To: design
Subject: kick-off, household contact grill with removable plates

Families want to grill meat and toast sandwiches on the worktop and wash the greasy parts in the sink. We plan 60,000 a year, at a factory cost of at most 17 euros each.

What it has to do:
- Grill two sandwiches side by side (four slices of bread), each up to 130 x 150 mm and 25 mm thick. The upper plate must lie level on them at any thickness up to that.
- The lid stays upright by itself while food is loaded. It also opens out flat, so that both plates serve as one level griddle.
- Raising the lid takes no more than 12 N at its handle. Some users will press on the closed lid's handle with 30 N; that must do no harm.
- Each plate comes out, cold, without tools, by one finger pulling no more than 20 N.
- Fat drains away from the food into something that can be emptied, holding at least 80 ml.
- The user sets the temperature, and a light shows when it is heating.

Limits:
- 230 V, 50 Hz, 1600 to 2000 W, on an earthed CEE 7/4 plug.
- Closed, for the cupboard: at most 420 mm wide, 370 mm deep and 150 mm high, without the cord.
- At most 5 kg.
- IEC 60335-1 and 60335-2-9, class I. The kitchen brings grease, splashes and wash water left on the parts.

Materials, processes and suppliers are open. Please show me how the lid behaves on thick food before anything else, since that is what buyers will try in the shop.

## Design

**Keeping the upper plate level**

I start with the lid. Take a 25 mm sandwich whose rear edge lies 13 mm in from the plate's rear edge. On a fixed pin 6 mm behind the plate, at rim height, the lid lands on that edge and stands at about 50 degrees. So the rear of the lid must rise with the food. A pair of parallel arms on each side would do it, but they add arms and pins and have to let the lid fold flat as well. I choose an upright slot in a tower on each side, with a journal on the lid running in it. The slot comes free with the moulding, and the lid's weight does the pressing, so there is no spring.

The journal sits 15 mm below the rim and 6 mm behind it. Folding the lid over by 180 degrees then leaves its rim 30 mm too low, and a 30 mm rise brings it level with the base. The same 30 mm is the float. The ribs lie 1 mm below each rim, so food up to 32 mm is grilled level. A 25 mm sandwich may lie right at the back of the ribs. Thicker food has to lie further in, some 35 mm from the rear edge for the thickest, or the lugs described below catch on their ledges as the lid comes down.

The slot allows 36 mm in all. The last 6 mm lets a lug on each knuckle pass over a ledge on the tower. Below the ledge, the lug ends the float at 30 mm. On top of it, the lid stays raised with 38 mm between the ribs. Upright, a heel on each knuckle leans on a nose of the tower. The lid's weight then lies behind the journals, so it stays. Lifting it 11 mm frees the heels; it is pulled up fully to fold back.

Hinges beside the plate leave the rear edge free for grease. They cost width: 324 mm of plate becomes 375 mm over the tower caps. Each rim stands 67.5 mm above the table when flat, so the closed grill is 135 mm high.

**The plate and its heat**

Two sandwiches need 260 x 150 mm. Thirty-nine ribs at 7.5 mm pitch give a field 289 mm wide and 177 mm deep at the shortest rib. With channel and rim the plate is 324 x 226 mm.

Cast iron would hold heat well, but one plate is about 0.24 litres: 1.7 kg in iron against 0.65 kg in aluminium. Two iron plates would take the grill from about 4.2 to 6.3 kg, past the limit. So it is die-cast A380 with a 2.5 mm floor, PTFE on the food side and heat-proof black on the back.

A heater cast into the plate conducts better, but then live terminals go into the sink. I keep a separate tubular heater in each half, 900 W and 230²/900 = 59 ohms, with the plate lying on about 650 mm of its 6.5 mm sheath. The contact is a line on a flat back, which is the price of a plain plate.

Under the heater lies a 0.5 mm reflector pan in 430 stainless steel, and under that a drawn, powder-coated DC01 shell of 0.6 mm. The pan laps on the shell's flange and the plate overhangs both by at least 2 mm, so drips off its edge fall outside. Nothing is sealed.

The rim's lip stands 3.5 mm above the floor all round except at a 26 mm spout in the middle of the rear edge. The spout falls 1.2 mm and ends in a drip bead over the cup. The cup stands partly under the shell, which saves depth. Inside it is about 66 x 60 x 26 mm, some 95 ml. With the lid folded flat, both spouts drip into it.

**One finger for the plate**

The plate's rear edge goes under two fixed hooks and its front edge under a spring clip. The clip is half-hard 304 strip, 11 x 0.8 mm, with a 32 mm leg and 21 mm of free foot. Its rate is 91,500/(32³/3 + 32² x 21) = 2.8 N/mm. With 5 N at rest, a 3 mm pull needs about 14 N, and the bend sees 14 x 32/1.17 = 380 MPa. The clips sit 8 mm off centre, so when the grill shuts they pass side by side with 5 mm between them.

**A hand on the handle**

The lid weighs about 1.9 kg with its centre some 119 mm in front of the plate's rear edge. Lifting it takes about 19 x 125/280 = 8.5 N.

Pressing is worse than lifting. With a thick sandwich at the back, the lid rocks over it until the lugs meet the ledges, 25 mm in front of the rear edge. The sandwich's centre is 63 mm further on and the handle 249 mm. The food then takes (30 x 249 + 19 x 94)/63 = 147 N, and I design the lower plate for 160 N. Each lug holds down about 50 N. But a sandwich turned to lie 130 mm deep takes 9,256/53 = 175 N, and shorter food can take more, so plate, pans and lugs have to be worked out again for the worst piece.

An M4 thread has a 0.7 mm pitch, so a 0.6 mm shell cannot hold one. Two 2 mm galvanised steel frames in each half take the hinge and pan screws in tapped collars, join hinge to handle and carry the pan on tabs. If a heavy press makes the pan spring 0.7 mm, four stubs under the plate stand on the frames' ribs.

**Electrics and hot neighbours**

Live runs through a fixed 260 °C thermostat in the base, a thermal fuse and the knob's thermostat to both heaters in parallel. The lid has its own 260 °C thermostat, since flat open it no longer shares heat with the base. The 184 °C fuse lies on the shell's floor, where I estimate 115 to 135 °C in use. The lamp lies across the heaters. Three leads reach the lid through a lined spring guard.

Handles, towers and knuckles are PA6-GF30 V0. The handles keep a 1 mm air gap to the shell, except at their screw bosses and tail. The cord clamp lies 5 mm under the pan, which may reach 250 °C, so it is PPS-GF40.

**Making 60,000**

The cost aim settles one thing early: both halves use the same plate, pan, heater, clip and hooks. That is 120,000 plates from one die design, which suits pressure die casting; it asks for an even wall, draft and sloping rib flanks. Pans and shells are drawn, with sloping walls and round corners, and pierced afterwards. Hooks, clips and heater brackets are bent from strip; the frames are stamped and bent. Nylon pieces are injection moulded with walls around 2.3 mm and 1 degree of draft. Heaters, thermostats, fuse, lamp, terminal block, cord and screws are bought.

Assembly starts with the lid: handle, shell, frames, knuckles, then the pan with its riveted heater and hooks. The base's shell is fitted out next. The left tower goes on, the lid's journal enters its slot, and the right tower closes over the other journal. The base's wiring, lower pan, knob, plates and cup follow.

**Against the brief**

The 19 N pull below holds up the release of the model that follows, unless the buyer accepts it; springs for it are not in the model. The 30 N press and the missing shields or seals against water hold it up too.

- Sandwiches: the area is met, 289 x 177 mm at the shortest rib. Level at 25 mm is met by geometry, but with a sandwich at the very back the lugs pass under their ledges with only about 1 mm to spare as the lid comes down, so I try that first.
- Upright and flat: met by geometry; flat, both rims stand at 67.5 mm, with 12 mm between the plates' rear edges.
- Lifting: about 8.5 N to open the lid, met by calculation, to be measured. Pulling it up the slots, to fold it flat or to set it on its ledges, takes its whole weight, 19 N, which misses the 12 N. Question to the buyer: is that acceptable for these two moves? If not, springs that act only on the upright lid must carry at least 7 N plus the slots' friction; under the folded lid, about 8 N would lift its hinge end off the table.
- 30 N press: not shown, since 175 N exceeds the plate's design load; to be recalculated, then tested. The thin pans are the doubtful pieces, so I load both on the first samples.
- Plate release: about 14 N, met by calculation, to be measured.
- Fat: the cup is met, about 95 ml brimful. The plate's floor is level, so how well it drains is to be tested; if fat stays, the floor needs a fall to the spout.
- Power: met, 1800 W nominal, 7.8 A, on the CEE 7/4 plug. Setting knob and lamp are there.
- Size: met, 375 mm wide, 354 mm deep over knob and toes, 135 mm high.
- Mass: about 4.2 kg estimated, to be weighed.
- IEC 60335 and class I: to be tested, above all handle temperatures and the plates' earth, which is only their bare contact with the earthed heater. Above 0.1 ohm, each plate needs an earthing spring of its own.
- Grease, splashes and wash water: not shown. Water off a wet plate can run through the pan's 9 mm holes, round the thermostats' 7 mm feelers, towards live parts; these need a shield or seal before the spill test.
- Cost: not costed; parts, tooling and assembly have to be added up against the 17 euros before release. Shared pieces, the moulded slot and the springless lid serve it.

Some weak spots remain. The grill can still be tipped. With the front foot's edge 78 mm in front of the weight and 80 mm behind the hand, 41 x 78/80 = 40 N on the closed handle would do it. So the foot stands 28 mm further forward, and it takes 41 x 106/52 = 84 N. On the towers' pads alone, about 7 N backward on the upright lid's handle would tip it back. So each tower has a toe, 4 mm thick and 1 mm off the table, that runs outside the folded lid and ends 70 mm behind the plate's rear edge. The weight then lies about 113 mm in front of where the toes touch down, and the hand is 333 mm up: 41 x 113/333 = 14 N, more than the 12 N allowed for lifting. Whether that is enough with the lid thrown open is to be tried. Nothing guides the lid on to its ledges; the hand carries it there. If the knob's thermostat sticks, the fuse protects the house, not the plate's coating, and overheated PTFE gives off harmful fumes. So the base has a fixed thermostat like the lid's, in series with the knob's; it adds cost, and tests must show that it stays shut at the top setting and, with the knob's stuck, keeps the coating from fuming. The knob's goes up to 250 °C, only 10 °C lower, so the two tolerances have to be compared first. Bare A380 is no food-contact alloy, so the coating has to pass that test. The knob's grip on its spindle depends on moulding scatter and needs a pull test.

design.py (build123d, millimetres) builds the pieces and their assembly, and ends with product, the parts list, where each made piece names the folder of its shop programs. Its other words: bodies: what moves as one, the first standing still; joins: how the copies of a body hold; joints: a tree, each at 0 in the pose drawn; after: joints that move first; holds_by: the pair that keeps a setting, or hand, or load; flexible: thin and springy; stops: copies that meet at the end of a range; cables: drawn only; order: each copy with the way it comes from, and how far; show: about six seconds of the product at work; beside: lies by the product; carries: the load of its use; yearly: how many are made in a year; spec: the ratings, loads, sizes and flows of such a product; turn: leaves its place by turning. Part 1 of 2:

FILE: design.py
"""Contact grill, 230 V 1800 W, with removable plates and a floating lid."""
from functools import cache
from math import cos, hypot, radians, sin, sqrt, tan

from build123d import *


# Base and lid are two like halves. A half has its origin in the middle of the plate's rear edge,
# at the top of the rim, with z toward the food and the handle toward -y.
RIM_Z = 67.5
WALL, DRAFT = 2.3, 1  # mouldings
PILOT_D, TAPPING_CLEAR, M4_CLEAR, BOSS_D = 2.8, 3.9, 4.5, 7.5
RIVET_HOLE = 3.1
PAD_D, PAD_H, WASHER_T, TAG_T = 12, 1.5, 0.5, 0.8

# Plate
PLATE_W, PLATE_L, PLATE_T, CORNER_R = 324, 226, 6, 20
ARCH_ANGLE, ARCH_R = 11, 340
LIP_W, LIP_H, RIM_W, FLOOR_Z = 2, 1.5, 6.5, -3.5
HOOK_NOTCH_W, THUMB_NOTCH_W = 18, 52
DAM_FROM, DAM_TO = 4.4, 5.5  # behind each notch the lip runs on at full height
SPOUT_W, SPOUT_L, SPOUT_FALL, BEAD_H = 26, 4, 1.2, 1.2  # the grease outlet, in the rear edge
CUP_W, CUP_L, CUP_H, CUP_WALL, CUP_Y = 70, 64, 28, 2, 12  # the drip cup under it
RIBS, RIB_PITCH, RIB_W, RIB_H, RIB_REAR, RIB_FRONT = 39, 7.5, 3.6, 2.5, 13, 15
CATCH_W, CATCH_L, CATCH_Z = 34, 3.4, -4

# Shell
SHELL_T, SHELL_INSET, SHELL_SLOPE, SHELL_R = 0.6, 5, 10, 8
SHELL_TOP, SHELL_Z = -8, -31
FLANGE_INSET, FLANGE_R = 2, 2.4  # the pan laps on this flange
INSIDE_Z = SHELL_Z + SHELL_T

# Reflector pan, heater and their brackets
PAN_T, PAN_INSET, PAN_FLOOR, PAN_R = 0.5, 2.5, -14, 2.5
PAN_TOP, PAN_UNDER = SHELL_TOP + PAN_T, PAN_FLOOR - PAN_T
TUBE_D, TUBE_R = 6.5, 25
TUBE_Z, SEAT_Z = -PLATE_T - TUBE_D / 2, -PLATE_T - TUBE_D
RUN_IN, RUN_OUT, RUN_REAR, RUN_FRONT, RUN_END = 38, 114, -40, -163, -97
TAIL_ANGLE, TAIL_R, TAIL_L, SEAL_L, TERMINAL_L = 25, 20, 21, 4, 10  # the cold ends slope down through the pan
TAIL = Pos(0, RUN_END, TUBE_Z - TAIL_R) * Rot(-TAIL_ANGLE, 0, 0) * Pos(0, 0, TAIL_R) * Rot(-90, 0, 0)  # z along a cold end
TERMINAL = (TAIL * Pos(0, 0, TAIL_L + SEAL_L)).position
MOUNT_W, MOUNT_L, MOUNT_Y, MOUNT_RIVET_X = 92, 36, RUN_END + 12, 24  # the heater's welded flange, which covers both slots
TAIL_SLOT_W, TAIL_SLOT_L = 7.5, 27
BRACKET_W, BRACKET_RIVET = 10, 12
BRACKETS = [Location((0, RUN_REAR, SEAT_Z), 180), *[Location((side * RUN_OUT, -132, SEAT_Z), side * 90) for side in (-1, 1)]]

# Two steel frames in each half join hinge to handle and carry the pan on tabs
FRAME_T, FRAME_X, FRAME_TOP, FRAME_REAR, FRAME_FRONT = 2, 138.5, -19, -18, -182  # FRAME_X: the middle of the upright rib
TAB_W, TAB_STEP, TAB_END, COLLAR_H = 14, 10, 7, 1.7
SCREW_X, HINGE_SCREWS, HANDLE_SCREWS = FRAME_X - TAB_STEP, (-26, -44), [(48, -192), (57, -170)]
SIDE_TAB_Y, FRONT_TAB_X, FRONT_TAB_Y = -65, 38.5, -192
ARM_X, ARM_REAR, ARM_FRONT = FRONT_TAB_X + 2 * FRAME_T, -160, -202
FRAME_PLAN = [(FRAME_X - 1.5 * FRAME_T, FRAME_FRONT - 4), (62, ARM_FRONT), (ARM_X, ARM_FRONT), (ARM_X, ARM_REAR), (92, ARM_REAR),
              (SCREW_X - TAB_END, -135), (SCREW_X - TAB_END, FRAME_REAR), (FRAME_X - 1.5 * FRAME_T, FRAME_REAR)]
FRAME_Z = INSIDE_Z + FRAME_T
PAN_SCREWS = [(side * x, y) for side in (-1, 1) for x, y in ((SCREW_X, SIDE_TAB_Y), (FRONT_TAB_X - TAB_STEP, FRONT_TAB_Y))]
# The plate's stubs locate it in the pan. Under a heavy press the pan springs, and they stand on the frames' ribs
REAR_STUBS, FRONT_STUBS = [[(-FRAME_X, y), (FRAME_X, y)] for y in (-48, -165)]
STUB_D, STUB_POINT, STUB_GAP, STUB_HOLE, STUB_SLOT = 5, 3, 0.7, 5.5, 9  # the rear stubs swing into slots

# Hooks and clip
STRIP_T, HOOK_X, HOOK_W, HOOK_REACH, HOOK_RIVET = 0.8, 94, 14, 3.7, -14.5
CLIP_W, CLIP_X, CLIP_SCREW = 11, -8, -203

# Handles. A row: z; y of the nose; x, y of the corner; x, y of the shoulder; x, y of the tail.
FACE_Z, STEP_Z, BELLY_Z = -3.5, -11, -48
SEAM_Z = -6  # between the bowl and its cover
HANDLE_ROWS = [(SEAM_Z, -276, 86, -249, 92.5, -234, 85, -158),
               (-16, -271, 84, -246, 91.5, -232, 84.5, -158.5),
               (-28, -261, 81.5, -240.5, 89, -227.5, 83.5, -159),
               (-39, -249, 78, -233, 85.5, -221, 80, -161),
               (BELLY_Z, -234, 72, -221, 78.5, -210, 72, -166)]
HANDLE_GATE = (0, -159, SHELL_Z)
HANDLE_GAP, HANDLE_TAIL = 1, -180  # an air gap to the shell; only bosses and tail touch it
COVER_SCREWS, COVER_SEAT = [(-58, -222.5), (58, -222.5)], -21  # in wells from below
LID_REACH = 7  # the upper handle stands out further than the lower
BASE_GAP, LID_GAP, NOTCH_W = 3, 6.5, 37  # between plate and handle face
SLOT_W, SLOT_REAR, SLOT_SIDE, SLOT_FRONT, SLOT_FLARE = 94, -236.5, -251, -261, 3
FOOT_W, FOOT_L, FOOT_Y, FOOT_PAD_X = 82, 21, -216.5, 25  # far forward, against tipping, and clear of the clip's boss; the lid has the same foot
DRAIN, DRAIN_D = (0, FOOT_Y, PAD_H - RIM_Z), 4  # a weep hole for wash water
KNOB_X, KNOB_Y, KNOB_Z, KNOB_D, KNOB_L, KNOB_RIBS, KNOB_TURN = 75, -261, -23.5, 25, 24, 6, 270
SPINDLE_D, SPINDLE_FLAT, SPINDLE_IN, KNOB_TIGHT = 6, 4.6, 10, 0.06  # 6 mm flatted spindle
SOCKET_D, KNOB_GAP = 9.4, 1
LAMP_X, LAMP_Y, LAMP_Z, LENS_W, LENS_H, LAMP_W, LAMP_H = 54.5, -267.5, -12, 14, 9, 11, 6
LAMP_SEAT, BARB_W, BARB_H = 6, 4, 0.6

# Hinge. The tower is drawn in the product's frame, the knuckle in the lid's.
PIVOT_Y, PIVOT_DROP = 6, 15
PIVOT_Z, FLOAT = RIM_Z - PIVOT_DROP, 2 * PIVOT_DROP  # the shut lid floats so far, and this rise lays the plates level at 180 degrees
LIFT = 36  # at the top of the slots, the lugs pass over the ledges
JOURNAL_D, JOURNAL_BORE, JOURNAL_END, PLAY = 11, 6, 179, 0.3
WEB_X, CHEEK_X, CHEEK_OUT, HUB_X, TOWER_X, SEAM_X, CAP_X = 157.5, 165.5, 168.5, 172, 172.5, 176.5, 187.5
LEDGE_UNDER, LEDGE_TOP = 86.5, 89.5
HUB_R, HEEL_L, HEEL_W, LUG_FROM, LUG_TO = 19, 32, 10, 31, 39  # the lid's stops
HEEL_OFFSET, LUG_OFFSET, LUG_T = LEDGE_UNDER - PIVOT_Z - LIFT, LEDGE_TOP - PIVOT_Z - LIFT, LIFT - FLOAT - (LEDGE_TOP - LEDGE_UNDER)
LEAN = (TOWER_X - CHEEK_X) * tan(radians(DRAFT))  # what draft takes between a knuckle's stops and the tower's
PEG, PEG_D, WEB_TOP = (-56.5, -15.5), 4.5, -12.5
TOWER_BACK, TOWER_FOOT, BLOCK_TOP, BLOCK_X = 17, 2, 55.5, 142
TOE_BACK, TOE_GAP = 70, 1  # the toes keep the grill from tipping back, and hang just off the table
TOWER_CROWN, TOWER_FRONT = [(TOWER_BACK, 94.5), (-16, 105.5), (-50, 110)], [(-73.5, BLOCK_TOP), (-67, TOWER_FOOT)]
CAP_SLOPE, OVAL_AT, OVAL_A, OVAL_B, OVAL_DEPTH = 14, (-66, 56.5), 63, 37, 2.5
CAP_SCREWS, CAP_GATE, TOWER_PAD = [(-48, 60.5), (8, 12.5)], (SEAM_X, -25, TOWER_FOOT), (164, 10)
SHOE_X, SHOE_T, SHOE_W, SHOE_H = 120, 3, 34, 11

# Electrics
CORD_X, CORD_Z, CORD_D, CLAMP_Y, CLAMP_SPAN, CLAMP_H, BLOCK_Y = -75, -19, 7.5, -30, 20, 10.5, -68
CORD_SQUEEZE = 1.5
SENSOR_Y, THERMOSTAT_SCREWS = -184, [(KNOB_X - 7, -150), (KNOB_X + 7, -150)]
THERMOSTAT_THREAD = 4.5
LID_STAT_SCREW = HANDLE_SCREWS[1]
CORD_HOLE, SPINDLE_HOLE, LAMP_HOLE, LAMP_ENTRY = 11, 8, 7.5, (20, -171)
BASE_EARTH, LID_EARTH = (-110, -100), (0, -175)
FUSE_AT, FUSE_L = Location((0, -130, INSIDE_Z)), 36  # on the shell's floor, which stays under 140 C in use
GUARD_D, GUARD_HOLE, GUARD_Z, BASE_GUARD_X, LID_GUARD_X = 8, 12.7, -18, 115, -45  # the spring guard that takes the wires to the lid

BASE = Location((0, 0, RIM_Z))
LID = Pos(0, PIVOT_Y, PIVOT_Z) * Rot(-90, 0, 0) * Pos(0, -PIVOT_Y, PIVOT_DROP) * Rot(0, 180, 0)
UP, DOWN = (Align.CENTER, Align.CENTER, Align.MIN), (Align.CENTER, Align.CENTER, Align.MAX)


def front_edge(x):
    """The plate's length from front to back at x."""
    a = radians(ARCH_ANGLE)
    curved = min(abs(x), ARCH_R * sin(a))
    return PLATE_L - ARCH_R + sqrt(ARCH_R**2 - curved**2) - (abs(x) - curved) * tan(a)


def outline(inset, rear=None, corner=None):
    """The plate's arched outline, moved in by inset."""
    a = radians(ARCH_ANGLE)
    x, back, peak = PLATE_W / 2 - inset, rear or inset, PLATE_L - ARCH_R + (ARCH_R - inset) / cos(a)
    with BuildSketch() as plan:
        Polygon((x, -back), (-x, -back), (-x, x * tan(a) - peak), (0, -peak), (x, x * tan(a) - peak), align=None)
        fillet(plan.vertices().sort_by(Axis.Y)[0], ARCH_R - inset)
        fillet([v for v in plan.vertices() if abs(v.X) > x - 0.1], corner or CORNER_R - inset)
    return plan.sketch


def notches(inset, more=0):
    """The rim at the two hooks and round the clip, as far in as inset."""
    with BuildSketch() as plan:
        for x, y, width in ((-HOOK_X, 0, HOOK_NOTCH_W), (HOOK_X, 0, HOOK_NOTCH_W), (0, -PLATE_L, THUMB_NOTCH_W)):
            with Locations((x, y)):
                Rectangle(width + 2 * more, 20)
        add(outline(inset), mode=Mode.SUBTRACT)
    return plan.sketch


def make_plate():
    with BuildPart() as plate:
        with BuildSketch(Plane.XY.offset(-PLATE_T)):
            add(outline(0))
        extrude(amount=PLATE_T, taper=2)
        with BuildSketch():
            add(outline(LIP_W))
            add(notches(DAM_TO, more=1.5), mode=Mode.SUBTRACT)
            add(notches(DAM_FROM))
        extrude(amount=-LIP_H, taper=15, mode=Mode.SUBTRACT)
        with BuildSketch(Plane.XY.offset(-LIP_H)):
            add(outline(RIM_W))
        extrude(amount=FLOOR_Z + LIP_H, taper=20, mode=Mode.SUBTRACT)
        with BuildSketch(Plane.XY.offset(-LIP_H)), Locations((0, -PLATE_L)):
            Rectangle(CATCH_W, 2 * CATCH_L)
        extrude(amount=CATCH_Z + LIP_H, taper=3, mode=Mode.SUBTRACT)
        fillet(plate.edges().filter_by(Axis.X).filter_by_position(Axis.Z, CATCH_Z - 0.01, CATCH_Z + 0.01), 0.5)
        with BuildSketch(Plane.XY.offset(FLOOR_Z)):
            for n in range(RIBS):
                x = (n - RIBS // 2) * RIB_PITCH
                with Locations((x, -RIB_REAR)):
                    Rectangle(RIB_W, front_edge(x) - RIB_FRONT - RIB_REAR, align=(Align.CENTER, Align.MAX))
        extrude(amount=RIB_H, taper=22)
        fillet([e for e in plate.edges() if abs(e.center().Z - FLOOR_Z) < 0.01], 0.8)
        # The spout leaves at floor level, falls, and drips off a bead behind the shell
        with BuildSketch(Plane.XY.offset(-PLATE_T)):
            Rectangle(SPOUT_W + 6, 2 * SPOUT_L)
        extrude(amount=PLATE_T - LIP_H, taper=3)
        with BuildSketch(Plane.XY.offset(-PLATE_T)), Locations((0, SPOUT_L)):
            Rectangle(SPOUT_W + 6, 1.8, align=(Align.CENTER, Align.MAX))
        extrude(amount=-BEAD_H, taper=10)
        for y, z in ((-RIB_REAR + 3, FLOOR_Z), (SPOUT_L, FLOOR_Z - SPOUT_FALL)):
            with BuildSketch(Plane.XZ.offset(-y)), Locations((0, z)):
                Trapezoid(SPOUT_W + 3, 6, 76, rotation=180, align=(Align.CENTER, Align.MAX))
        loft(mode=Mode.SUBTRACT)
        # Pointed locating stubs, and reliefs over the heater brackets and the hooks' rivets
        with BuildSketch(Plane.XY.offset(-PLATE_T)), Locations(*REAR_STUBS, *FRONT_STUBS):
            Circle(STUB_D / 2)
        extrude(amount=FRAME_TOP + STUB_GAP + STUB_POINT + PLATE_T, taper=3)
        extrude(plate.faces().group_by(Axis.Z)[0], amount=STUB_POINT, taper=15)
        with BuildSketch(Plane.XY.offset(-PLATE_T)):
            with Locations(*[b * Pos(Z=-SEAT_Z) for b in BRACKETS]):
                RectangleRounded(BRACKET_W + 4, 11, 2)
            with Locations((-HOOK_X, HOOK_RIVET), (HOOK_X, HOOK_RIVET)):
                Circle(4.5)
        extrude(amount=1.3, taper=30, mode=Mode.SUBTRACT)
    return plate.part


def make_cup():
    with BuildPart() as cup:
        for skin, mode in ((0, Mode.ADD), (CUP_WALL, Mode.SUBTRACT)):
            with BuildSketch(Plane.XY.offset(CUP_H)):
                RectangleRounded(CUP_W - 2 * skin, CUP_L - 2 * skin, 12 - skin)
            extrude(amount=skin - CUP_H, taper=2, mode=mode)
            fillet(cup.edges().filter_by_position(Axis.Z, skin - 0.1, skin + 0.1), 5 - skin)
    return cup.part


def wall_inset(z):
    """How far the shell's outside lies within the plate's outline at height z."""
    return SHELL_INSET + (SHELL_TOP - z) * tan(radians(SHELL_SLOPE))


def tray(skin=0, top=SHELL_TOP):
    """The solid within the shell's outside, less skin all round."""
    with BuildPart() as body:
        with BuildSketch(Plane.XY.offset(top)):
            inset = wall_inset(top) + skin / cos(radians(SHELL_SLOPE))
            add(outline(inset, corner=CORNER_R + SHELL_INSET - inset))
        extrude(amount=SHELL_Z + skin - top, taper=SHELL_SLOPE)
        fillet(body.edges().group_by(Axis.Z)[0], SHELL_R - skin)
    return body.part


def shell_holes(lower):
    """Holes in the shell's floor, as (x, y, diameter)"""
    holes = [(side * SCREW_X, y, M4_CLEAR) for side in (-1, 1) for y in HINGE_SCREWS]
    holes += [(side * x, y, TAPPING_CLEAR) for side in (-1, 1) for x, y in HANDLE_SCREWS] + [(CLIP_X, CLIP_SCREW, TAPPING_CLEAR)]
    if not lower:
        return holes + [(*LID_EARTH, M4_CLEAR)]
    holes += [(x, y, M4_CLEAR) for x, y in (BASE_EARTH, (CORD_X, BLOCK_Y), *THERMOSTAT_SCREWS)]
    holes += [(CORD_X + side * CLAMP_SPAN / 2, CLAMP_Y, TAPPING_CLEAR) for side in (-1, 1)]
    return holes + [(*LAMP_ENTRY, LAMP_HOLE), (FUSE_AT.position.X, FUSE_AT.position.Y + BRACKET_RIVET, RIVET_HOLE)]


# Openings in the rear walls, with z inward
CORD_ENTRY, BASE_GUARD, LID_GUARD = [Location((x, -wall_inset(z), z), (90 - SHELL_SLOPE, 0, 0))
                                     for x, z in ((CORD_X, CORD_Z), (BASE_GUARD_X, GUARD_Z), (LID_GUARD_X, GUARD_Z))]


def shell_form(skin):
    """What lies under the shell's flange and inside face, lowered by skin."""
    with BuildPart() as form:
        with Locations((0, -PLATE_L / 2, SHELL_TOP - skin)):
            Box(PLATE_W + 70, PLATE_L + 70, 40, align=DOWN)
        add(tray(SHELL_T - skin, top=0), mode=Mode.SUBTRACT)
        fillet(form.faces().sort_by(Axis.Z)[-1].inner_wires()[0].edges(), FLANGE_R + SHELL_T - skin)
    return form.part


def shell(lower):
    with BuildPart() as body:
        add(shell_form(0))
        add(shell_form(SHELL_T), mode=Mode.SUBTRACT)
        with BuildSketch():
            add(outline(FLANGE_INSET, corner=CORNER_R + SHELL_INSET - FLANGE_INSET))
            for x, y, d in shell_holes(lower):
                with Locations((x, y)):
                    Circle(d / 2, mode=Mode.SUBTRACT)
        extrude(amount=SHELL_Z - 1, mode=Mode.INTERSECT)
        with Locations(BASE_GUARD if lower else LID_GUARD):
            Cylinder(GUARD_HOLE / 2, 6, mode=Mode.SUBTRACT)
        if lower:
            with Locations(CORD_ENTRY):
                Cylinder(CORD_HOLE / 2, 6, mode=Mode.SUBTRACT)
            with BuildSketch(Plane.XZ.offset(-SENSOR_Y)), Locations((KNOB_X, KNOB_Z)):
                Circle(SPINDLE_HOLE / 2)
            extrude(amount=40, mode=Mode.SUBTRACT)
    return body.part


def make_lower_shell():
    return shell(lower=True)


def make_upper_shell():
    return shell(lower=False)


def pan_form(skin):
    """What lies under the pan's top face, lowered by skin: a flange, a dish and four raised seats for the heater."""
    shrink = skin * tan(radians(45 / 2))
    with BuildPart() as form:
        with BuildSketch(Plane.XY.offset(PAN_TOP - skin)):
            with Locations((0, -PLATE_L / 2)):
                Rectangle(PLATE_W + 40, PLATE_L + 40)
        extrude(amount=-20)
        with BuildSketch(Plane.XY.offset(PAN_TOP - skin)):
            add(outline(13 - shrink, rear=22 - shrink, corner=CORNER_R + shrink))
        extrude(amount=PAN_FLOOR - PAN_TOP, taper=45, mode=Mode.SUBTRACT)
        fillet(form.faces().sort_by(Axis.Z)[-1].inner_wires()[0].edges(), PAN_R - skin)
        fillet(form.faces().filter_by(Plane.XY).sort_by(Axis.Z)[1].edges(), PAN_R + skin)
        shrink = 2 * skin * tan(radians(30 / 2))
        seats = [(b * Pos(0, 7), 18, 28) for b in BRACKETS] + [(Pos(0, MOUNT_Y, SEAT_Z), MOUNT_W + 8, MOUNT_L + 7)]
        for at, width, length in seats:
            with BuildSketch(at * Pos(Z=PAN_FLOOR - SEAT_Z - skin)):
                RectangleRounded(width - shrink, length - shrink, 6 - shrink / 2)
        extrude(amount=SEAT_Z - PAN_FLOOR, taper=60)
    return form.part


def pan_holes():
    """Holes in the pan, as (x, y, diameter). One pan serves both halves."""
    rivets = [(b * Pos(0, BRACKET_RIVET)).position for b in BRACKETS]
    return [*[(p.X, p.Y, RIVET_HOLE) for p in rivets],
            *[(side * x, y, RIVET_HOLE) for side in (-1, 1) for x, y in ((HOOK_X, HOOK_RIVET), (MOUNT_RIVET_X, MOUNT_Y))],
            *[(x, y, M4_CLEAR + 0.5) for x, y in PAN_SCREWS],
            *[(x, y, STUB_HOLE) for x, y in FRONT_STUBS],
            (0, MOUNT_Y, M4_CLEAR), (-KNOB_X, SENSOR_Y, 9), (KNOB_X, SENSOR_Y, 9)]


PAN_SLOTS = [*[(x, y, STUB_HOLE, STUB_SLOT) for x, y in REAR_STUBS], *[(x, MOUNT_Y, TAIL_SLOT_W, TAIL_SLOT_L) for x in (-RUN_IN, RUN_IN)]]


def make_pan():
    with BuildPart() as pan:
        add(pan_form(0))
        add(pan_form(PAN_T), mode=Mode.SUBTRACT)
        with BuildSketch():
            add(outline(PAN_INSET, corner=CORNER_R + SHELL_INSET - PAN_INSET))
            for x, y, d in pan_holes():
                with Locations((x, y)):
                    Circle(d / 2, mode=Mode.SUBTRACT)
            for x, y, width, length in PAN_SLOTS:
                with Locations((x, y)):
                    RectangleRounded(width, length, width / 2 - 0.5, mode=Mode.SUBTRACT)
        extrude(amount=-20, mode=Mode.INTERSECT)
    return pan.part


# Bent strips: the corners (y, z) of each one's middle line, from its foot on.
STRIP_CORNER = 1.5
HOOK_PATH = [(HOOK_RIVET - 6, PAN_TOP + STRIP_T / 2), (1, PAN_TOP + STRIP_T / 2),
             (1, STRIP_T / 2 - LIP_H), (-HOOK_REACH, STRIP_T / 2 - LIP_H)]
CLIP_PATH = [(CLIP_SCREW + 6, SHELL_Z - STRIP_T / 2), (-PLATE_L - 2, SHELL_Z - STRIP_T / 2), (-PLATE_L - 2, -4.1),
             (-PLATE_L + 4.1, -2.5), (-PLATE_L - 1.5, 1.9), (-PLATE_L - 12.5, 0.5)]
SADDLE_PEAK = TUBE_D * 3 / 2 + STRIP_T  # flanks at 60 degrees touch the tube
BRACKET_PATH = [(BRACKET_RIVET + 5, STRIP_T / 2), ((SADDLE_PEAK - STRIP_T / 2) * tan(radians(30)), STRIP_T / 2),
                (0, SADDLE_PEAK), (-(SADDLE_PEAK - 3.5) * tan(radians(30)), 3.5)]

def strip(path, width, thickness, radius, holes=(), square_foot=False):
    """A strip bent along path with that inside radius; holes are (y, diameter) in its foot."""
    with BuildPart() as bent:
        with BuildLine(Plane.YZ) as line:
            FilletPolyline(*path, radius=radius + thickness / 2)
        with BuildSketch(Plane.XZ.offset(-path[0][0])), Locations((0, path[0][1])):
            Rectangle(width, thickness)
        sweep(path=line.wire())
        ends = [path[-1]] if square_foot else [path[0], path[-1]]
        fillet([e for e in bent.edges() if abs(e.length - thickness) < 1e-4
                and any(hypot(e.center().Y - y, e.center().Z - z) < 0.01 for y, z in ends)], STRIP_CORNER)
        for y, d in holes:
            with Locations((0, y, path[0][1])):
                Cylinder(d / 2, thickness, mode=Mode.SUBTRACT)
    return bent.part


def make_hook():
    return strip(HOOK_PATH, HOOK_W, STRIP_T, STRIP_T, [(HOOK_RIVET, RIVET_HOLE)])


def make_clip():
    """Leaf spring: a flat catch that slopes 15 degrees and draws the plate down, a lead-in ramp, a thumb tab."""
    return strip(CLIP_PATH, CLIP_W, STRIP_T, STRIP_T, [(CLIP_SCREW, TAPPING_CLEAR)])

def make_bracket():
    return strip(BRACKET_PATH, BRACKET_W, STRIP_T, TUBE_D / 2, [(BRACKET_RIVET, RIVET_HOLE)])


def frame_path(x, tab):
    """Corners (x, z) of the middle line of a rib that rises at x, or of a tab that goes on under the pan."""
    low, high = INSIDE_Z + FRAME_T / 2, PAN_UNDER - FRAME_T / 2
    start = (x + 2 * FRAME_T if x < SCREW_X else x - 2 * FRAME_T, low)
    return [start, (x, low), (x, high), (x - TAB_STEP - TAB_END, high)] if tab else [start, (x, low), (x, FRAME_TOP)]


@cache
def make_right_frame():
    with BuildPart() as frame:
        with BuildSketch(Plane.XY.offset(INSIDE_Z)) as plan:
            Polygon(*FRAME_PLAN[::-1], align=None)
            fillet(plan.vertices().filter_by(lambda v: v.X < SCREW_X), STRIP_CORNER)
            with Locations(*HANDLE_SCREWS):
                Circle(TAPPING_CLEAR / 2, mode=Mode.SUBTRACT)
        extrude(amount=FRAME_T)
        for x, y, width, tab in ((FRAME_X, (FRAME_REAR + FRAME_FRONT) / 2, FRAME_REAR - FRAME_FRONT, False),
                                 (FRAME_X, SIDE_TAB_Y, TAB_W, True), (FRONT_TAB_X, FRONT_TAB_Y, TAB_W, True)):
            add(strip(frame_path(x, tab), width, FRAME_T, FRAME_T, square_foot=True).moved(Location((0, y), -90)))
        # Extruded collars, tapped M4, as tall as the holes' metal gives
        tall = FRAME_T + COLLAR_H
        with Locations(*[(x, y, PAN_UNDER - tall) for x, y in PAN_SCREWS if x > 0], *[(SCREW_X, y, INSIDE_Z) for y in HINGE_SCREWS]):
            Cylinder((4 + FRAME_T) / 2, tall, align=UP)
            Cylinder(4 / 2, tall, align=UP, mode=Mode.SUBTRACT)
    return frame.part


def make_left_frame():
    return make_right_frame().mirror(Plane.YZ)


def handle_plan(row, reach):
    _, nose, corner_x, corner_y, shoulder_x, shoulder_y, tail_x, tail_y = row
    side = [(corner_x, corner_y - reach), (shoulder_x, shoulder_y - reach), (tail_x, tail_y)]
    with BuildSketch() as plan:
        with BuildLine():
            edge = Polyline(*side, *[(-x, y) for x, y in reversed(side)])
            ThreePointArc(edge @ 1, (0, nose - reach), edge @ 0)
        make_face()
    return plan.sketch


def handle_form(reach, skin=0):
    """The handle's outer body, less skin on its sloping sides."""
    inward = (0, 1, -0.7, 0.8, -1, 0.2, -1, -1)
    with BuildPart() as form:
        for n, row in enumerate(HANDLE_ROWS):
            above, below = HANDLE_ROWS[max(n - 1, 0)], HANDLE_ROWS[min(n + 1, len(HANDLE_ROWS) - 1)]
            slant = [hypot(1, (a - b) / (above[0] - below[0])) for a, b in zip(above, below)]
            with BuildSketch(Plane.XY.offset(row[0])):
                add(handle_plan([v + skin * way * k for v, way, k in zip(row, inward, slant)], reach))
        loft()
    return form.part


def finger_slot(reach, skin=0):
    with BuildSketch() as slot:
        with BuildLine(Pos(0, -0.7 * reach)):
            x = SLOT_W / 2
            edge = Polyline((x, SLOT_SIDE), (x, SLOT_REAR), (-x, SLOT_REAR), (-x, SLOT_SIDE))
            ThreePointArc(edge @ 1, (0, SLOT_FRONT), edge @ 0)
        make_face()
        fillet(slot.vertices().group_by(Axis.Y)[0], 9)
        fillet(slot.vertices().group_by(Axis.Y)[-1], 5)
        if skin:
            offset(amount=skin)
    return slot.sketch


def plate_room(gap, floor=STEP_Z, notch=True):
    """The step that keeps a handle off the hot plate, with a notch in which the two clips pass."""
    with BuildPart() as room:
        with BuildSketch():
            add(outline(-gap))
            if notch:
                with Locations((0, -PLATE_L)):
                    RectangleRounded(NOTCH_W + 2 * (STEP_Z - floor), 2 * (gap + 3.5), 2)
        extrude(amount=floor, taper=3)
    return room.part


def shell_room():
    """What the shell and its air gap take out of a handle."""
    with BuildPart() as room:
        add(tray(-HANDLE_GAP, top=0))
        split(bisect_by=Plane.XZ.offset(-HANDLE_TAIL))
        add(tray(top=0))
    return room.part


def handle(reach, gap):
    """A bowl that reaches under the shell, with a walled finger slot, a foot, five screw bosses and two wells."""
    with BuildPart() as room:
        add(handle_form(reach, WALL))
        split(bisect_by=Plane.XY.offset(BELLY_Z + WALL))
        with BuildSketch(Plane.XY.offset(BELLY_Z + WALL)), Locations((0, FOOT_Y)):
            RectangleRounded(FOOT_W - 2 * WALL, FOOT_L - 2 * WALL, 6 - WALL)
        extrude(amount=PAD_H - RIM_Z - BELLY_Z, taper=3)
        with BuildSketch(Plane.XY.offset(SEAM_Z)):
            add(finger_slot(reach, WALL))
        extrude(amount=BELLY_Z, taper=-SLOT_FLARE, mode=Mode.SUBTRACT)
        with BuildSketch(Plane.XY.offset(COVER_SEAT)), Locations(*COVER_SCREWS):
            Circle(BOSS_D / 2 + 1.6)
        extrude(amount=BELLY_Z - COVER_SEAT, taper=-DRAFT, mode=Mode.SUBTRACT)
    with BuildPart() as body:
        add(handle_form(reach))
        with BuildSketch(Plane.XY.offset(BELLY_Z)), Locations((0, FOOT_Y)):
            RectangleRounded(FOOT_W, FOOT_L, 6)
        extrude(amount=PAD_H - RIM_Z - BELLY_Z, taper=3)
        fillet(body.edges().group_by(Axis.Z)[0], 2)
        if not reach:  # the lower handle has a collar for the knob and a pod for the lamp
            with BuildSketch(Plane.XZ.offset(-KNOB_Y - KNOB_GAP)), Locations((KNOB_X, KNOB_Z)):
                Circle(KNOB_D / 2 - 1.5)
            extrude(amount=-32, taper=-DRAFT)
            with BuildSketch(Plane.XZ.offset(-LAMP_Y)), Locations((LAMP_X, LAMP_Z)):
                RectangleRounded(LENS_W + 1, LENS_H + 1, 1.5)
            extrude(amount=-12, taper=-DRAFT)
        add(room.part, mode=Mode.SUBTRACT)
        with BuildSketch(Plane.XY.offset(SEAM_Z)):
            add(finger_slot(reach))
        extrude(amount=BELLY_Z, taper=-SLOT_FLARE, mode=Mode.SUBTRACT)
        add(shell_room(), mode=Mode.SUBTRACT)
        add(plate_room(gap, notch=False), mode=Mode.SUBTRACT)
        # A flat for the gate, and bosses for the screws through the shell
        with Locations(HANDLE_GATE):
            Box(20, 2, 2, align=(Align.CENTER, Align.MAX, Align.MAX))
        for x, y, top in (*[(side * x, y, SHELL_Z) for side in (-1, 1) for x, y in HANDLE_SCREWS], (CLIP_X, CLIP_SCREW, SHELL_Z - STRIP_T)):
            with Locations((x, y, top)):
                Cone(BOSS_D / 2 + 0.3, BOSS_D / 2, top - BELLY_Z - 1, align=DOWN)
                Cone(PILOT_D / 2 - 0.15, PILOT_D / 2, top - BELLY_Z - 1.8, align=DOWN, mode=Mode.SUBTRACT)
        with Locations(*[(x, y, COVER_SEAT - WALL) for x, y in COVER_SCREWS]):
            Cone(BOSS_D / 2 + 0.3, BOSS_D / 2, COVER_SEAT - WALL - BELLY_Z, align=DOWN, mode=Mode.SUBTRACT)
            Cylinder(TAPPING_CLEAR / 2, WALL, align=UP, mode=Mode.SUBTRACT)
    return body.part


def control_pins():
    """The openings for the spindle and the lamp."""
    with BuildPart() as pins:
        with BuildSketch(Plane.XZ.offset(-KNOB_Y)), Locations((KNOB_X, KNOB_Z)):
            Circle(SPINDLE_D / 2 + 0.7)
        extrude(amount=-24, taper=DRAFT)
        with BuildSketch(Plane.XZ.offset(-LAMP_Y)), Locations((LAMP_X, LAMP_Z)):
            Rectangle(LAMP_W + PLAY, LAMP_H + PLAY)
        extrude(amount=-14)
    return pins.part


def make_lower_handle():
    with BuildPart() as hollow:
        with BuildSketch(Plane.XZ.offset(-KNOB_Y)), Locations((KNOB_X, KNOB_Z)):
            Circle(KNOB_D / 2 - 1.5 - WALL)
        extrude(amount=-30, taper=DRAFT)
        add(handle_form(0), mode=Mode.SUBTRACT)
    with BuildPart() as body:
        add(handle(0, BASE_GAP))
        add([hollow.part, control_pins()], mode=Mode.SUBTRACT)
        with Locations(DRAIN):
            Cone(DRAIN_D / 2, DRAIN_D / 2 + 0.1, WALL, align=UP, mode=Mode.SUBTRACT)
        # A pocket gives the lamp's barbs a square ledge
        with BuildSketch(Plane.XY.offset(LAMP_Z - LAMP_H / 2 - 1)), Locations((LAMP_X, LAMP_Y + LAMP_SEAT)):
            Rectangle(BARB_W + 1.5, 7, align=(Align.CENTER, Align.MIN))
        extrude(amount=12, taper=-DRAFT, mode=Mode.SUBTRACT)
    return body.part


def make_upper_handle():
    return handle(LID_REACH, LID_GAP)


def cover(reach, gap):
    """The handle's flat face, screwed on from below; it steps down behind and runs under the plate's edge."""
    with BuildPart() as step:
        add(plate_room(gap + 1.6, STEP_Z - 1.6))
        with Locations((0, -PLATE_L, SEAM_Z)):
            Box(2 * HANDLE_ROWS[0][2] - 2, 60, 10, align=DOWN, mode=Mode.INTERSECT)
    with BuildPart() as face:
        with BuildSketch(Plane.XY.offset(SEAM_Z)):
            add(handle_plan(HANDLE_ROWS[0], reach))
        extrude(amount=FACE_Z - SEAM_Z, taper=2)
        fillet(face.edges().group_by(Axis.Z)[-1], 1.5)
        with BuildSketch(Plane.XY.offset(FACE_Z)):
            add(finger_slot(reach, 0.8))
        extrude(amount=SEAM_Z - FACE_Z, taper=17, mode=Mode.SUBTRACT)
        # A tongue round the slot's wall locates it
        with BuildSketch(Plane.XY.offset(SEAM_Z)):
            add(finger_slot(reach, WALL + 1.5))
            add(finger_slot(reach, WALL + 0.1), mode=Mode.SUBTRACT)
        extrude(amount=-1.5)
        add(step.part)
        with Locations(*[(x, y, COVER_SEAT) for x, y in COVER_SCREWS]):
            Cone(BOSS_D / 2 - 0.4, BOSS_D / 2 - 0.2, SEAM_Z - COVER_SEAT, align=UP)
            Cone(PILOT_D / 2, PILOT_D / 2 - 0.1, STEP_Z - 1.6 - COVER_SEAT, align=UP, mode=Mode.SUBTRACT)
        add(plate_room(gap), mode=Mode.SUBTRACT)
        with BuildSketch():
            add(outline(wall_inset(STEP_Z) - 2.5))  # an air gap to the hot shell
            with Locations((CLIP_X, -PLATE_L)):
                Rectangle(CLIP_W + 2, 2 * (BASE_GAP + 2.7))
        extrude(amount=-20, mode=Mode.SUBTRACT)
    return face.part


def make_lower_cover():
    return cover(0, BASE_GAP)


def make_upper_cover():
    return cover(LID_REACH, LID_GAP)


def spindle_section(tight=0):
    with BuildSketch() as section:
        Circle((SPINDLE_D - tight) / 2)
        split(bisect_by=Plane.XZ.offset(SPINDLE_FLAT - (SPINDLE_D + tight) / 2), keep=Keep.BOTTOM)
    return section.sketch


def egg(radius, length):
    with BuildPart() as dome:
        with BuildSketch(Plane.XZ):
            Ellipse(radius, length)
            Rectangle(radius, length, align=Align.MIN, mode=Mode.INTERSECT)
        revolve(axis=Axis.Z)
    return dome.part


def make_knob():
    radius, ring = KNOB_D / 2, 2.5
    with BuildPart() as knob:
        with BuildSketch(), PolarLocations(radius / 2 + 2.2, KNOB_RIBS):
            Rectangle(radius, 3.2)
        extrude(amount=KNOB_L, taper=DRAFT)
        add(egg(radius - 0.3, KNOB_L + 1.5), mode=Mode.INTERSECT)
        add(egg(radius - 1.5, KNOB_L))
        split(bisect_by=Plane.XY.offset(KNOB_L - 0.7), keep=Keep.BOTTOM)
        Cone(radius, radius - 0.2, ring, align=UP)
        with BuildSketch(), Locations((0, radius - 2)):
            Rectangle(3, 3)
        extrude(amount=ring + 4, taper=3)  # the pointer
        # Cored round a slit socket, which a spring ring shuts on the spindle
        with BuildSketch(Plane.XZ):
            Polygon((SOCKET_D / 2, 0), (9.3, 0), (8.5, 8), (6, 15.5), (SOCKET_D / 2 + 0.2, 15.5), align=None)
        revolve(axis=Axis.Z, mode=Mode.SUBTRACT)
        with BuildSketch():
            add(spindle_section(tight=KNOB_TIGHT - 0.2))
        extrude(amount=SPINDLE_IN + 0.7, taper=0.6, mode=Mode.SUBTRACT)
        with BuildSketch():
            add(spindle_section(tight=-0.8))
        extrude(amount=1, taper=30, mode=Mode.SUBTRACT)
        Cone(1.6, 1.3, KNOB_L - 3, align=UP, mode=Mode.SUBTRACT)
        with BuildSketch():
            Rectangle(SOCKET_D + 2, 1.4)
        extrude(amount=SPINDLE_IN + 3, taper=DRAFT, mode=Mode.SUBTRACT)
    return knob.part


def shoe(root):
    """The ribbed tongue by which a tower or knuckle is screwed through the shell to a frame"""
    middle = sum(HINGE_SCREWS) / 2
    with BuildPart() as body:
        with BuildSketch(Plane.XY.offset(SHELL_Z)):
            Polygon((SHOE_X, middle + SHOE_W / 2 - 0.5), (SHOE_X, middle - SHOE_W / 2 + 0.5),
                    (root, middle - SHOE_W / 2), (root, middle + SHOE_W / 2), align=None)
        extrude(amount=-SHOE_H, taper=DRAFT)
        with BuildSketch(Plane.XY.offset(SHELL_Z - SHOE_H)):
            with Locations((SHOE_X + WALL, middle)), GridLocations(0, SHOE_W / 2 - 1.5, 1, 2):
                RectangleRounded(BLOCK_X - SHOE_X - 3, SHOE_W / 2 - 1.5 - WALL, 2, align=(Align.MIN, Align.CENTER))
        extrude(amount=SHOE_H - SHOE_T, taper=DRAFT, mode=Mode.SUBTRACT)
        with Locations(*[(SCREW_X, y, SHELL_Z) for y in HINGE_SCREWS]):
            Hole(M4_CLEAR / 2)
    return body.part


def tower_outline(inset=0):
    with BuildSketch() as side:
        with BuildLine():
            ThreePointArc(*TOWER_CROWN)
            ThreePointArc(TOWER_CROWN[-1], *TOWER_FRONT)
            Polyline(TOWER_FRONT[-1], (TOWER_BACK, TOWER_FOOT), TOWER_CROWN[0])
        make_face()
        fillet(side.vertices().group_by(Axis.X)[-1], 8)
        if inset:
            offset(amount=-inset, kind=Kind.INTERSECTION)
    return side.sketch


def tower_block(skin=0):
    """The block that reaches in under the shell. The nose on its back is the stop for the upright lid."""
    back, low = PIVOT_Y - HEEL_OFFSET + LEAN, PIVOT_Z - HUB_R - 2
    wall_x = PLATE_W / 2 + 0.2 + skin
    with BuildPart() as block:
        with BuildSketch(Plane.YZ.offset(TOWER_X + 1.5 * skin)):
            Polygon((-90, 0), (2, 0), (2, 16), (back, PIVOT_Z - HEEL_L), (back, low), (-8, low), (-38, BLOCK_TOP), (-90, BLOCK_TOP), align=None)
            add(tower_outline(0.3), mode=Mode.INTERSECT)
            if skin:
                offset(amount=-skin, kind=Kind.INTERSECTION)
        extrude(amount=-34, taper=DRAFT)
        with BuildSketch(Plane.XZ):
            Polygon((SHOE_X, 0), (BLOCK_X + 3.5 + skin, 0), (BLOCK_X + skin, RIM_Z + SHELL_Z - 1.1 * skin),
                    (wall_x - wall_inset(SHELL_Z), RIM_Z + SHELL_Z - skin), (wall_x - wall_inset(0), RIM_Z), (SHOE_X, RIM_Z), align=None)
        extrude(amount=100, both=True, mode=Mode.SUBTRACT)
    return block.part


@cache
def make_right_tower():
    top, under = LEDGE_TOP + LEAN, LEDGE_UNDER - LEAN
    with BuildPart() as tower:
        with BuildSketch(Plane.YZ.offset(SEAM_X)):
            add(tower_outline())
        extrude(amount=TOWER_X - SEAM_X, taper=DRAFT)
        add(tower_block())
        add(shoe(BLOCK_X + 2.5).moved(BASE))
        # The sole runs on to the back edge and carries the pad
        with BuildSketch(Plane.YZ.offset(SEAM_X)), Locations((TOWER_BACK, PAD_H - 0.2)):
            Rectangle(18, 3.6, align=(Align.MAX, Align.MIN))
        extrude(amount=TOWER_PAD[0] - PAD_D / 2 - 1 - SEAM_X, taper=DRAFT)
        # The toe runs back outside the folded lid
        with BuildSketch(Plane.YZ.offset(SEAM_X)) as toe:
            Polygon((TOWER_BACK - 5, 3), (TOE_BACK, TOE_GAP), (TOE_BACK, TOE_GAP + 8), (TOWER_BACK - 5, 20), align=None)
            fillet(toe.vertices(), 2)
        extrude(amount=TOWER_X - SEAM_X, taper=DRAFT)
        # The raised lid's lug lies on this ledge, the floating lid's rises under it; folded back, its heel stops under it.
        with BuildSketch(Plane.YZ.offset(TOWER_X)):
            Polygon((-21, under), (-21, top + 2), (-23, top + 2), (-24, top), (-34, top),
                    (-39.5, top + 3.5), (-39.5, top + 6), (-42.5, top + 6), (-42.5, top + 2), (-35, under), align=None)
        extrude(amount=CHEEK_OUT + 0.7 - TOWER_X, taper=DRAFT)
        with BuildSketch(Plane.YZ.offset(SEAM_X)):
            add(tower_outline(WALL))
        extrude(amount=TOWER_X + 2.5 - SEAM_X, taper=DRAFT, mode=Mode.SUBTRACT)
        add(tower_block(WALL), mode=Mode.SUBTRACT)
        with BuildSketch(Plane.YZ.offset(SEAM_X)):
            with Locations((PIVOT_Y, PIVOT_Z + LIFT / 2)):
                SlotOverall(LIFT + JOURNAL_D, JOURNAL_D + 2 * PLAY, rotation=90)
            with Locations(*CAP_SCREWS):
                Circle(TAPPING_CLEAR / 2)
        extrude(amount=TOWER_X - SEAM_X, mode=Mode.SUBTRACT)
    return tower.part


def make_left_tower():
    return make_right_tower().mirror(Plane.YZ)


def cap_form(skin=0):
    """The cap's outer body, less skin; its oval recess runs out at the front."""
    with BuildPart() as oval:
        for x, less in ((CAP_X - OVAL_DEPTH - skin, 3 - skin / 3), (CAP_X - skin + OVAL_DEPTH, -3 - skin / 3)):
            with BuildSketch(Plane.YZ.offset(x)), Locations(OVAL_AT):
                Ellipse(OVAL_A - less, OVAL_B - less)
        loft()
    with BuildPart() as form:
        with BuildSketch(Plane.YZ.offset(SEAM_X)):
            add(tower_outline(skin))
        extrude(amount=CAP_X - SEAM_X - skin, taper=CAP_SLOPE)
        if not skin:
            fillet(form.edges().group_by(Axis.X)[-1], 1.5)
        add(oval.part, mode=Mode.SUBTRACT)
    return form.part


@cache
def make_right_cap():
    with BuildPart() as room:
        with BuildSketch(Plane.YZ.offset(SEAM_X)):
            add(tower_outline(WALL + 1.4))
        extrude(amount=CAP_X - SEAM_X, taper=DRAFT)
        add(cap_form(WALL), mode=Mode.INTERSECT)
    with BuildPart() as cap:
        add(cap_form())
        add(room.part, mode=Mode.SUBTRACT)
        # A flat for the gate, a lip that enters the tower, and two screw bosses
        with Locations(CAP_GATE):
            Box(2, 10, 1, align=(Align.MIN, Align.CENTER, Align.MIN))
        with BuildSketch(Plane.YZ.offset(SEAM_X)):
            add(tower_outline(WALL + 0.2))
            add(tower_outline(WALL + 1.3), mode=Mode.SUBTRACT)
        extrude(amount=-1.2)
        for at, length in zip(CAP_SCREWS, (8.5, 10.7)):
            with Locations(Plane.YZ.offset(TOWER_X + 2.5)), Locations(at):
                Cone(BOSS_D / 2, BOSS_D / 2 + 0.15, length, align=UP)
                Cone(PILOT_D / 2, PILOT_D / 2 - 0.1, 8, align=UP, mode=Mode.SUBTRACT)
    return cap.part


def make_left_cap():
    return make_right_cap().mirror(Plane.YZ)


def hub_outline(inset=0):
    """The thrust disc round the journal, with the heel that stops the lid."""
    face = PIVOT_DROP + HEEL_OFFSET
    with BuildSketch() as hub:
        with Locations((PIVOT_Y, PIVOT_DROP)):
            Circle(HUB_R - inset)
        Polygon((PIVOT_Y, face - inset), (PIVOT_Y, -2 + inset), (PIVOT_Y + HEEL_L - inset, face - HEEL_W + inset),
                (PIVOT_Y + HEEL_L - inset, face - inset), align=None)
    return hub.sketch

@cache
def make_left_knuckle():
    """A cheek beside the lid with journal, heel, lug and side peg; its leg carries the lid when folded flat."""
    pivot, lug_z = (PIVOT_Y, PIVOT_DROP), PIVOT_DROP - LUG_OFFSET
    lug_near, lug_far = PIVOT_Y - LUG_FROM, PIVOT_Y - LUG_TO
    leg = [(10, WEB_TOP), (-60, WEB_TOP), (-53.5, -43), (-31, -RIM_Z), (-12, -RIM_Z), (-2, -31)]
    parting = Plane.YZ.offset(CHEEK_X)
    with BuildPart() as knuckle:
        with BuildSketch(parting):
            Polygon(*leg, align=None)
        extrude(amount=WEB_X - CHEEK_X, taper=DRAFT)
        with BuildSketch(parting):
            Polygon(leg[0], (15, 11), (lug_near + 4, 11), (lug_near + 1, lug_z + 0.5), (lug_far - 1, lug_z + 0.5),
                    (lug_far - 1, WEB_TOP), *leg[1:], align=None)
        extrude(amount=CHEEK_OUT - CHEEK_X, taper=DRAFT)
        with BuildSketch(parting):
            add(hub_outline())
            with Locations((lug_far, lug_z)):
                Rectangle(LUG_TO - LUG_FROM, LUG_T, align=(Align.MIN, Align.MAX))
            with Locations(PEG):
                Circle(PEG_D / 2)
        extrude(amount=HUB_X - CHEEK_X, taper=DRAFT)
        add(shoe(WEB_X + 1))
        with BuildSketch(Plane.YZ.offset(HUB_X)):
            add(hub_outline(WALL))
        extrude(amount=CHEEK_X + WALL - HUB_X, taper=DRAFT, mode=Mode.SUBTRACT)
        with BuildSketch(Plane.YZ.offset(CHEEK_OUT)):
            Polygon(*leg, align=None)
            offset(amount=-WALL, kind=Kind.INTERSECTION)
            with Locations(PEG):
                Circle(PEG_D / 2 + 0.1, mode=Mode.SUBTRACT)
        extrude(amount=WEB_X + WALL - CHEEK_OUT, taper=DRAFT, mode=Mode.SUBTRACT)
        # The shoe's root is a closed box, which bears the lid's leverage
        with BuildSketch(Plane.YZ.offset(WEB_X + WALL + 1)), Locations((sum(HINGE_SCREWS) / 2, SHELL_Z - SHOE_H / 2)):
            RectangleRounded(SHOE_W - 2 * WALL - 0.5, SHOE_H - 2 * WALL, 1.5)
        extrude(amount=BLOCK_X + 0.5 - WEB_X - WALL, taper=DRAFT, mode=Mode.SUBTRACT)
        # The journal is a cored tube on a collar
        with Locations(Plane.YZ.offset(CHEEK_X + WALL)), Locations(pivot):
            Cone(JOURNAL_D / 2 + 0.06, JOURNAL_D / 2 - 0.08, JOURNAL_END - CHEEK_X - WALL, align=UP)
            Cone(JOURNAL_D / 2 + 1.6, JOURNAL_D / 2 + 1.5, HUB_X - CHEEK_X - WALL, align=UP)
            Cone(JOURNAL_BORE / 2, JOURNAL_BORE / 2 + 0.2, JOURNAL_END - CHEEK_X - WALL, align=UP, mode=Mode.SUBTRACT)
    return knuckle.part


def make_right_knuckle():
    return make_left_knuckle().mirror(Plane.YZ)

def make_cord_clamp():
    """A bar on two bosses; its rib squeezes the cord against the shell's floor"""
    with BuildPart() as clamp:
        with BuildSketch(Plane.XY.offset(CLAMP_H)):
            SlotCenterToCenter(CLAMP_SPAN, BOSS_D + 2)
        extrude(amount=-2.5, taper=DRAFT)
        with BuildSketch(Plane.XY.offset(CLAMP_H)), GridLocations(CLAMP_SPAN, 0, 2, 1):
            Circle(BOSS_D / 2 + 0.2)
        extrude(amount=-CLAMP_H, taper=DRAFT)
        with BuildSketch(Plane.XY.offset(CLAMP_H)):
            Rectangle(CLAMP_SPAN, 2)
        extrude(amount=CORD_D - CORD_SQUEEZE - CLAMP_H, taper=DRAFT)
        with GridLocations(CLAMP_SPAN, 0, 2, 1):
            Cone(PILOT_D / 2, PILOT_D / 2 - 0.1, CLAMP_H, align=UP, mode=Mode.SUBTRACT)
    return clamp.part


# Bought parts, by their outer sizes
def make_heater():
    run = [(RUN_IN, RUN_END), (RUN_IN, RUN_FRONT), (RUN_OUT, RUN_FRONT), (RUN_OUT, RUN_REAR)]
    with BuildPart() as heater:
        with BuildLine(Plane.XY.offset(TUBE_Z)) as line:
            FilletPolyline(*run, *[(-x, y) for x, y in reversed(run)], radius=TUBE_R)
        with BuildSketch(Plane.XZ.offset(-RUN_END)), Locations((RUN_IN, TUBE_Z)):
            Circle(TUBE_D / 2)
        sweep(path=line.wire())
        with BuildSketch(Plane.XZ.offset(-RUN_END)), Locations((-RUN_IN, TUBE_Z), (RUN_IN, TUBE_Z)):
            Circle(TUBE_D / 2)
        revolve(axis=Axis((0, RUN_END, TUBE_Z - TAIL_R), (-1, 0, 0)), revolution_arc=TAIL_ANGLE)
        with Locations(TAIL), GridLocations(2 * RUN_IN, 0, 2, 1):
            Cylinder(TUBE_D / 2, TAIL_L, align=UP)
            Cylinder(2.5, TAIL_L + SEAL_L, align=UP)  # ceramic seal
        with Locations(TERMINAL + (0, TERMINAL_L / 2 - 0.5, 0)), GridLocations(2 * RUN_IN, 0, 2, 1):
            Box(6.3, TERMINAL_L, 0.8)  # 6.3 x 0.8 tab
        with BuildSketch(Plane.XY.offset(SEAT_Z)), Locations((0, MOUNT_Y)):
            RectangleRounded(MOUNT_W, MOUNT_L, 4)
            Circle(M4_CLEAR / 2, mode=Mode.SUBTRACT)
            with GridLocations(2 * MOUNT_RIVET_X, 0, 2, 1):
                Circle(RIVET_HOLE / 2, mode=Mode.SUBTRACT)
        extrude(amount=STRIP_T)
    return heater.part


THERMOSTAT_TABS = [(KNOB_X + 20, SENSOR_Y + dy, KNOB_Z) for dy in (-5, 5)]


def bimetal_switch():
    with BuildPart() as switch:
        with Locations((KNOB_X, SENSOR_Y, FRAME_Z)):
            Box(24, 22, 11, align=UP)
            Cylinder(3.5, -PLATE_T - FRAME_Z, align=UP)  # the feeler is sprung against the plate's back; drawn rigid
        with Locations(*THERMOSTAT_TABS):
            Box(9, 6.3, 0.8, align=(Align.MAX, Align.CENTER, Align.CENTER))
    return switch.part


def make_lid_thermostat():
    with BuildPart() as unit:
        add(bimetal_switch())
        with BuildSketch(Plane.XY.offset(FRAME_Z)):
            SlotCenterPoint((KNOB_X - 8, SENSOR_Y + 6), LID_STAT_SCREW, 9)
            with Locations(LID_STAT_SCREW):
                Circle(TAPPING_CLEAR / 2, mode=Mode.SUBTRACT)
        extrude(amount=TAG_T)
    return unit.part


def make_base_thermostat():
    """The lid's thermostat with its strap to the other hand."""
    return make_lid_thermostat().mirror(Plane.YZ)


def make_thermostat():
    with BuildPart() as unit:
        add(bimetal_switch())
        with Locations((KNOB_X, SENSOR_Y, FRAME_Z)):
            Box(24, 40, THERMOSTAT_THREAD - FRAME_T, align=(Align.CENTER, Align.MIN, Align.MIN))
        with Locations(*[(x, y, INSIDE_Z) for x, y in THERMOSTAT_SCREWS]):
            Cylinder(4, FRAME_T, align=UP)
            Cylinder(4 / 2, THERMOSTAT_THREAD, align=UP, mode=Mode.SUBTRACT)
        with Locations(Location((KNOB_X, SENSOR_Y, KNOB_Z), (90, 0, 0))):
            Cylinder(SPINDLE_D / 2 + 0.03, 11, align=UP, mode=Mode.SUBTRACT)
    return unit.part


def make_spindle():
    with BuildPart() as spindle:
        Cylinder(SPINDLE_D / 2, SENSOR_Y - KNOB_Y, align=DOWN)
        with BuildSketch():
            add(spindle_section())
        extrude(amount=SPINDLE_IN)
    return spindle.part


def make_fuse():
    with BuildPart() as fuse, Locations((0, 0, TUBE_D / 2)):
        Cylinder(TUBE_D / 2 + 0.15, FUSE_L, rotation=(0, 90, 0))  # its clamp squeezes the sleeve
    return fuse.part


def make_lamp():
    with BuildPart() as lamp:
        with BuildSketch():
            RectangleRounded(LENS_W, LENS_H, 1)
        extrude(amount=2.5, taper=12)
        Box(LAMP_W, LAMP_H, 11, align=DOWN)
        with BuildSketch(Plane.XY.offset(-LAMP_SEAT - 0.2)):
            Rectangle(BARB_W, LAMP_H + 2 * BARB_H)
        extrude(amount=-3, taper=14)  # two sprung barbs
        with Locations((0, 0, -11), (4, 0, -11)):
            Box(0.5, 2.8, 6, align=DOWN)
    return lamp.part


def make_terminal_block():
    with BuildPart() as block:
        Box(28, 18, 13, align=UP)
        Cylinder(M4_CLEAR / 2, 13, align=UP, mode=Mode.SUBTRACT)
        with Locations((0, 0, 3)):
            Cylinder(5, 10, align=UP, mode=Mode.SUBTRACT)
        with Locations((0, 0, 7)), GridLocations(19, 18, 2, 2):
            Cylinder(1.6, 4, rotation=(90, 0, 0), mode=Mode.SUBTRACT)
    return block.part


def make_grommet(hole, bore):
    """For a panel from z = 0 to SHELL_T."""
    with BuildPart() as grommet:
        with Locations((0, 0, SHELL_T / 2)):
            Cylinder(hole / 2 + 1.5, 4)
        Cylinder(hole / 2 + 1.5, SHELL_T, align=UP, mode=Mode.SUBTRACT)
        Cylinder(hole / 2, SHELL_T, align=UP)
        Hole(bore / 2, depth=5)
    return grommet.part


def make_strain_relief():
    """A split bush, shut round the spring guard and pushed into a panel from z = 0 to SHELL_T."""
    hole, bore = GUARD_HOLE / 2, GUARD_D / 2 - 0.4
    with BuildPart() as bush:
        with BuildSketch(Plane.XZ):
            Polygon((bore, -2.5), (hole + 0.9, -2.5), (hole + 0.9, 0), (hole, 0), (hole, SHELL_T), (hole + 0.5, SHELL_T),
                    (hole - 1, 7), (bore, 7), align=None)
        revolve(axis=Axis.Z, revolution_arc=350)
    return bush.part


PLUG_D = 36.8


def make_plug():
    """CEE 7/4: pins of 4.8 at 19 centres."""
    with BuildPart() as plug:
        Cylinder(PLUG_D / 2, 18, align=DOWN)
        with Locations((0, 0, -18)):
            Cone(6, PLUG_D / 2 - 3, 30, align=DOWN)
        with GridLocations(19, 0, 2, 1):
            Cylinder(4.8 / 2, 19, align=UP)
    return plug.part


def make_ring(outer, inner, height, lug=0):
    with BuildPart() as ring:
        Cylinder(outer / 2, height, align=UP)
        if lug:
            Box(4, lug, height, align=(Align.CENTER, Align.MIN, Align.MIN))
            with Locations((0, lug - 3, 2)):
                Cylinder(2, 6, rotation=(90, 0, 0))
        Cylinder(inner / 2, height, align=UP, mode=Mode.SUBTRACT)
    return ring.part


def make_knob_ring():
    """Split spring ring, 0.6 smaller than the socket when free; drawn 0.1 into it."""
    with BuildPart() as ring:
        add(make_ring(SOCKET_D + 0.8, SOCKET_D - 0.2, 6))
        Box(1, SOCKET_D, 6, align=(Align.CENTER, Align.MIN, Align.MIN), mode=Mode.SUBTRACT)
    return ring.part


def make_screw(d, length, head_d, head_h, point=0):
    with BuildPart() as screw:
        Cylinder(head_d / 2, head_h, align=UP)
        fillet(screw.edges().sort_by(Axis.Z)[-1], head_h / 2)
        with Locations((0, 0, head_h)):
            for turn in (0, 90):
                Box(d, 0.9, 1.6, rotation=(0, 0, turn), align=DOWN, mode=Mode.SUBTRACT)
        Cylinder(d / 2, length - point, align=DOWN)
        if point:
            with Locations((0, 0, point - length)):
                Cone(0.35, d / 2, point, align=DOWN)
    return screw.part


def make_nut():
    with BuildPart() as nut:
        with BuildSketch():
            RegularPolygon(7 / 2, 6, major_radius=False)
            Circle(4 / 2, mode=Mode.SUBTRACT)
        extrude(amount=3.2)
    return nut.part
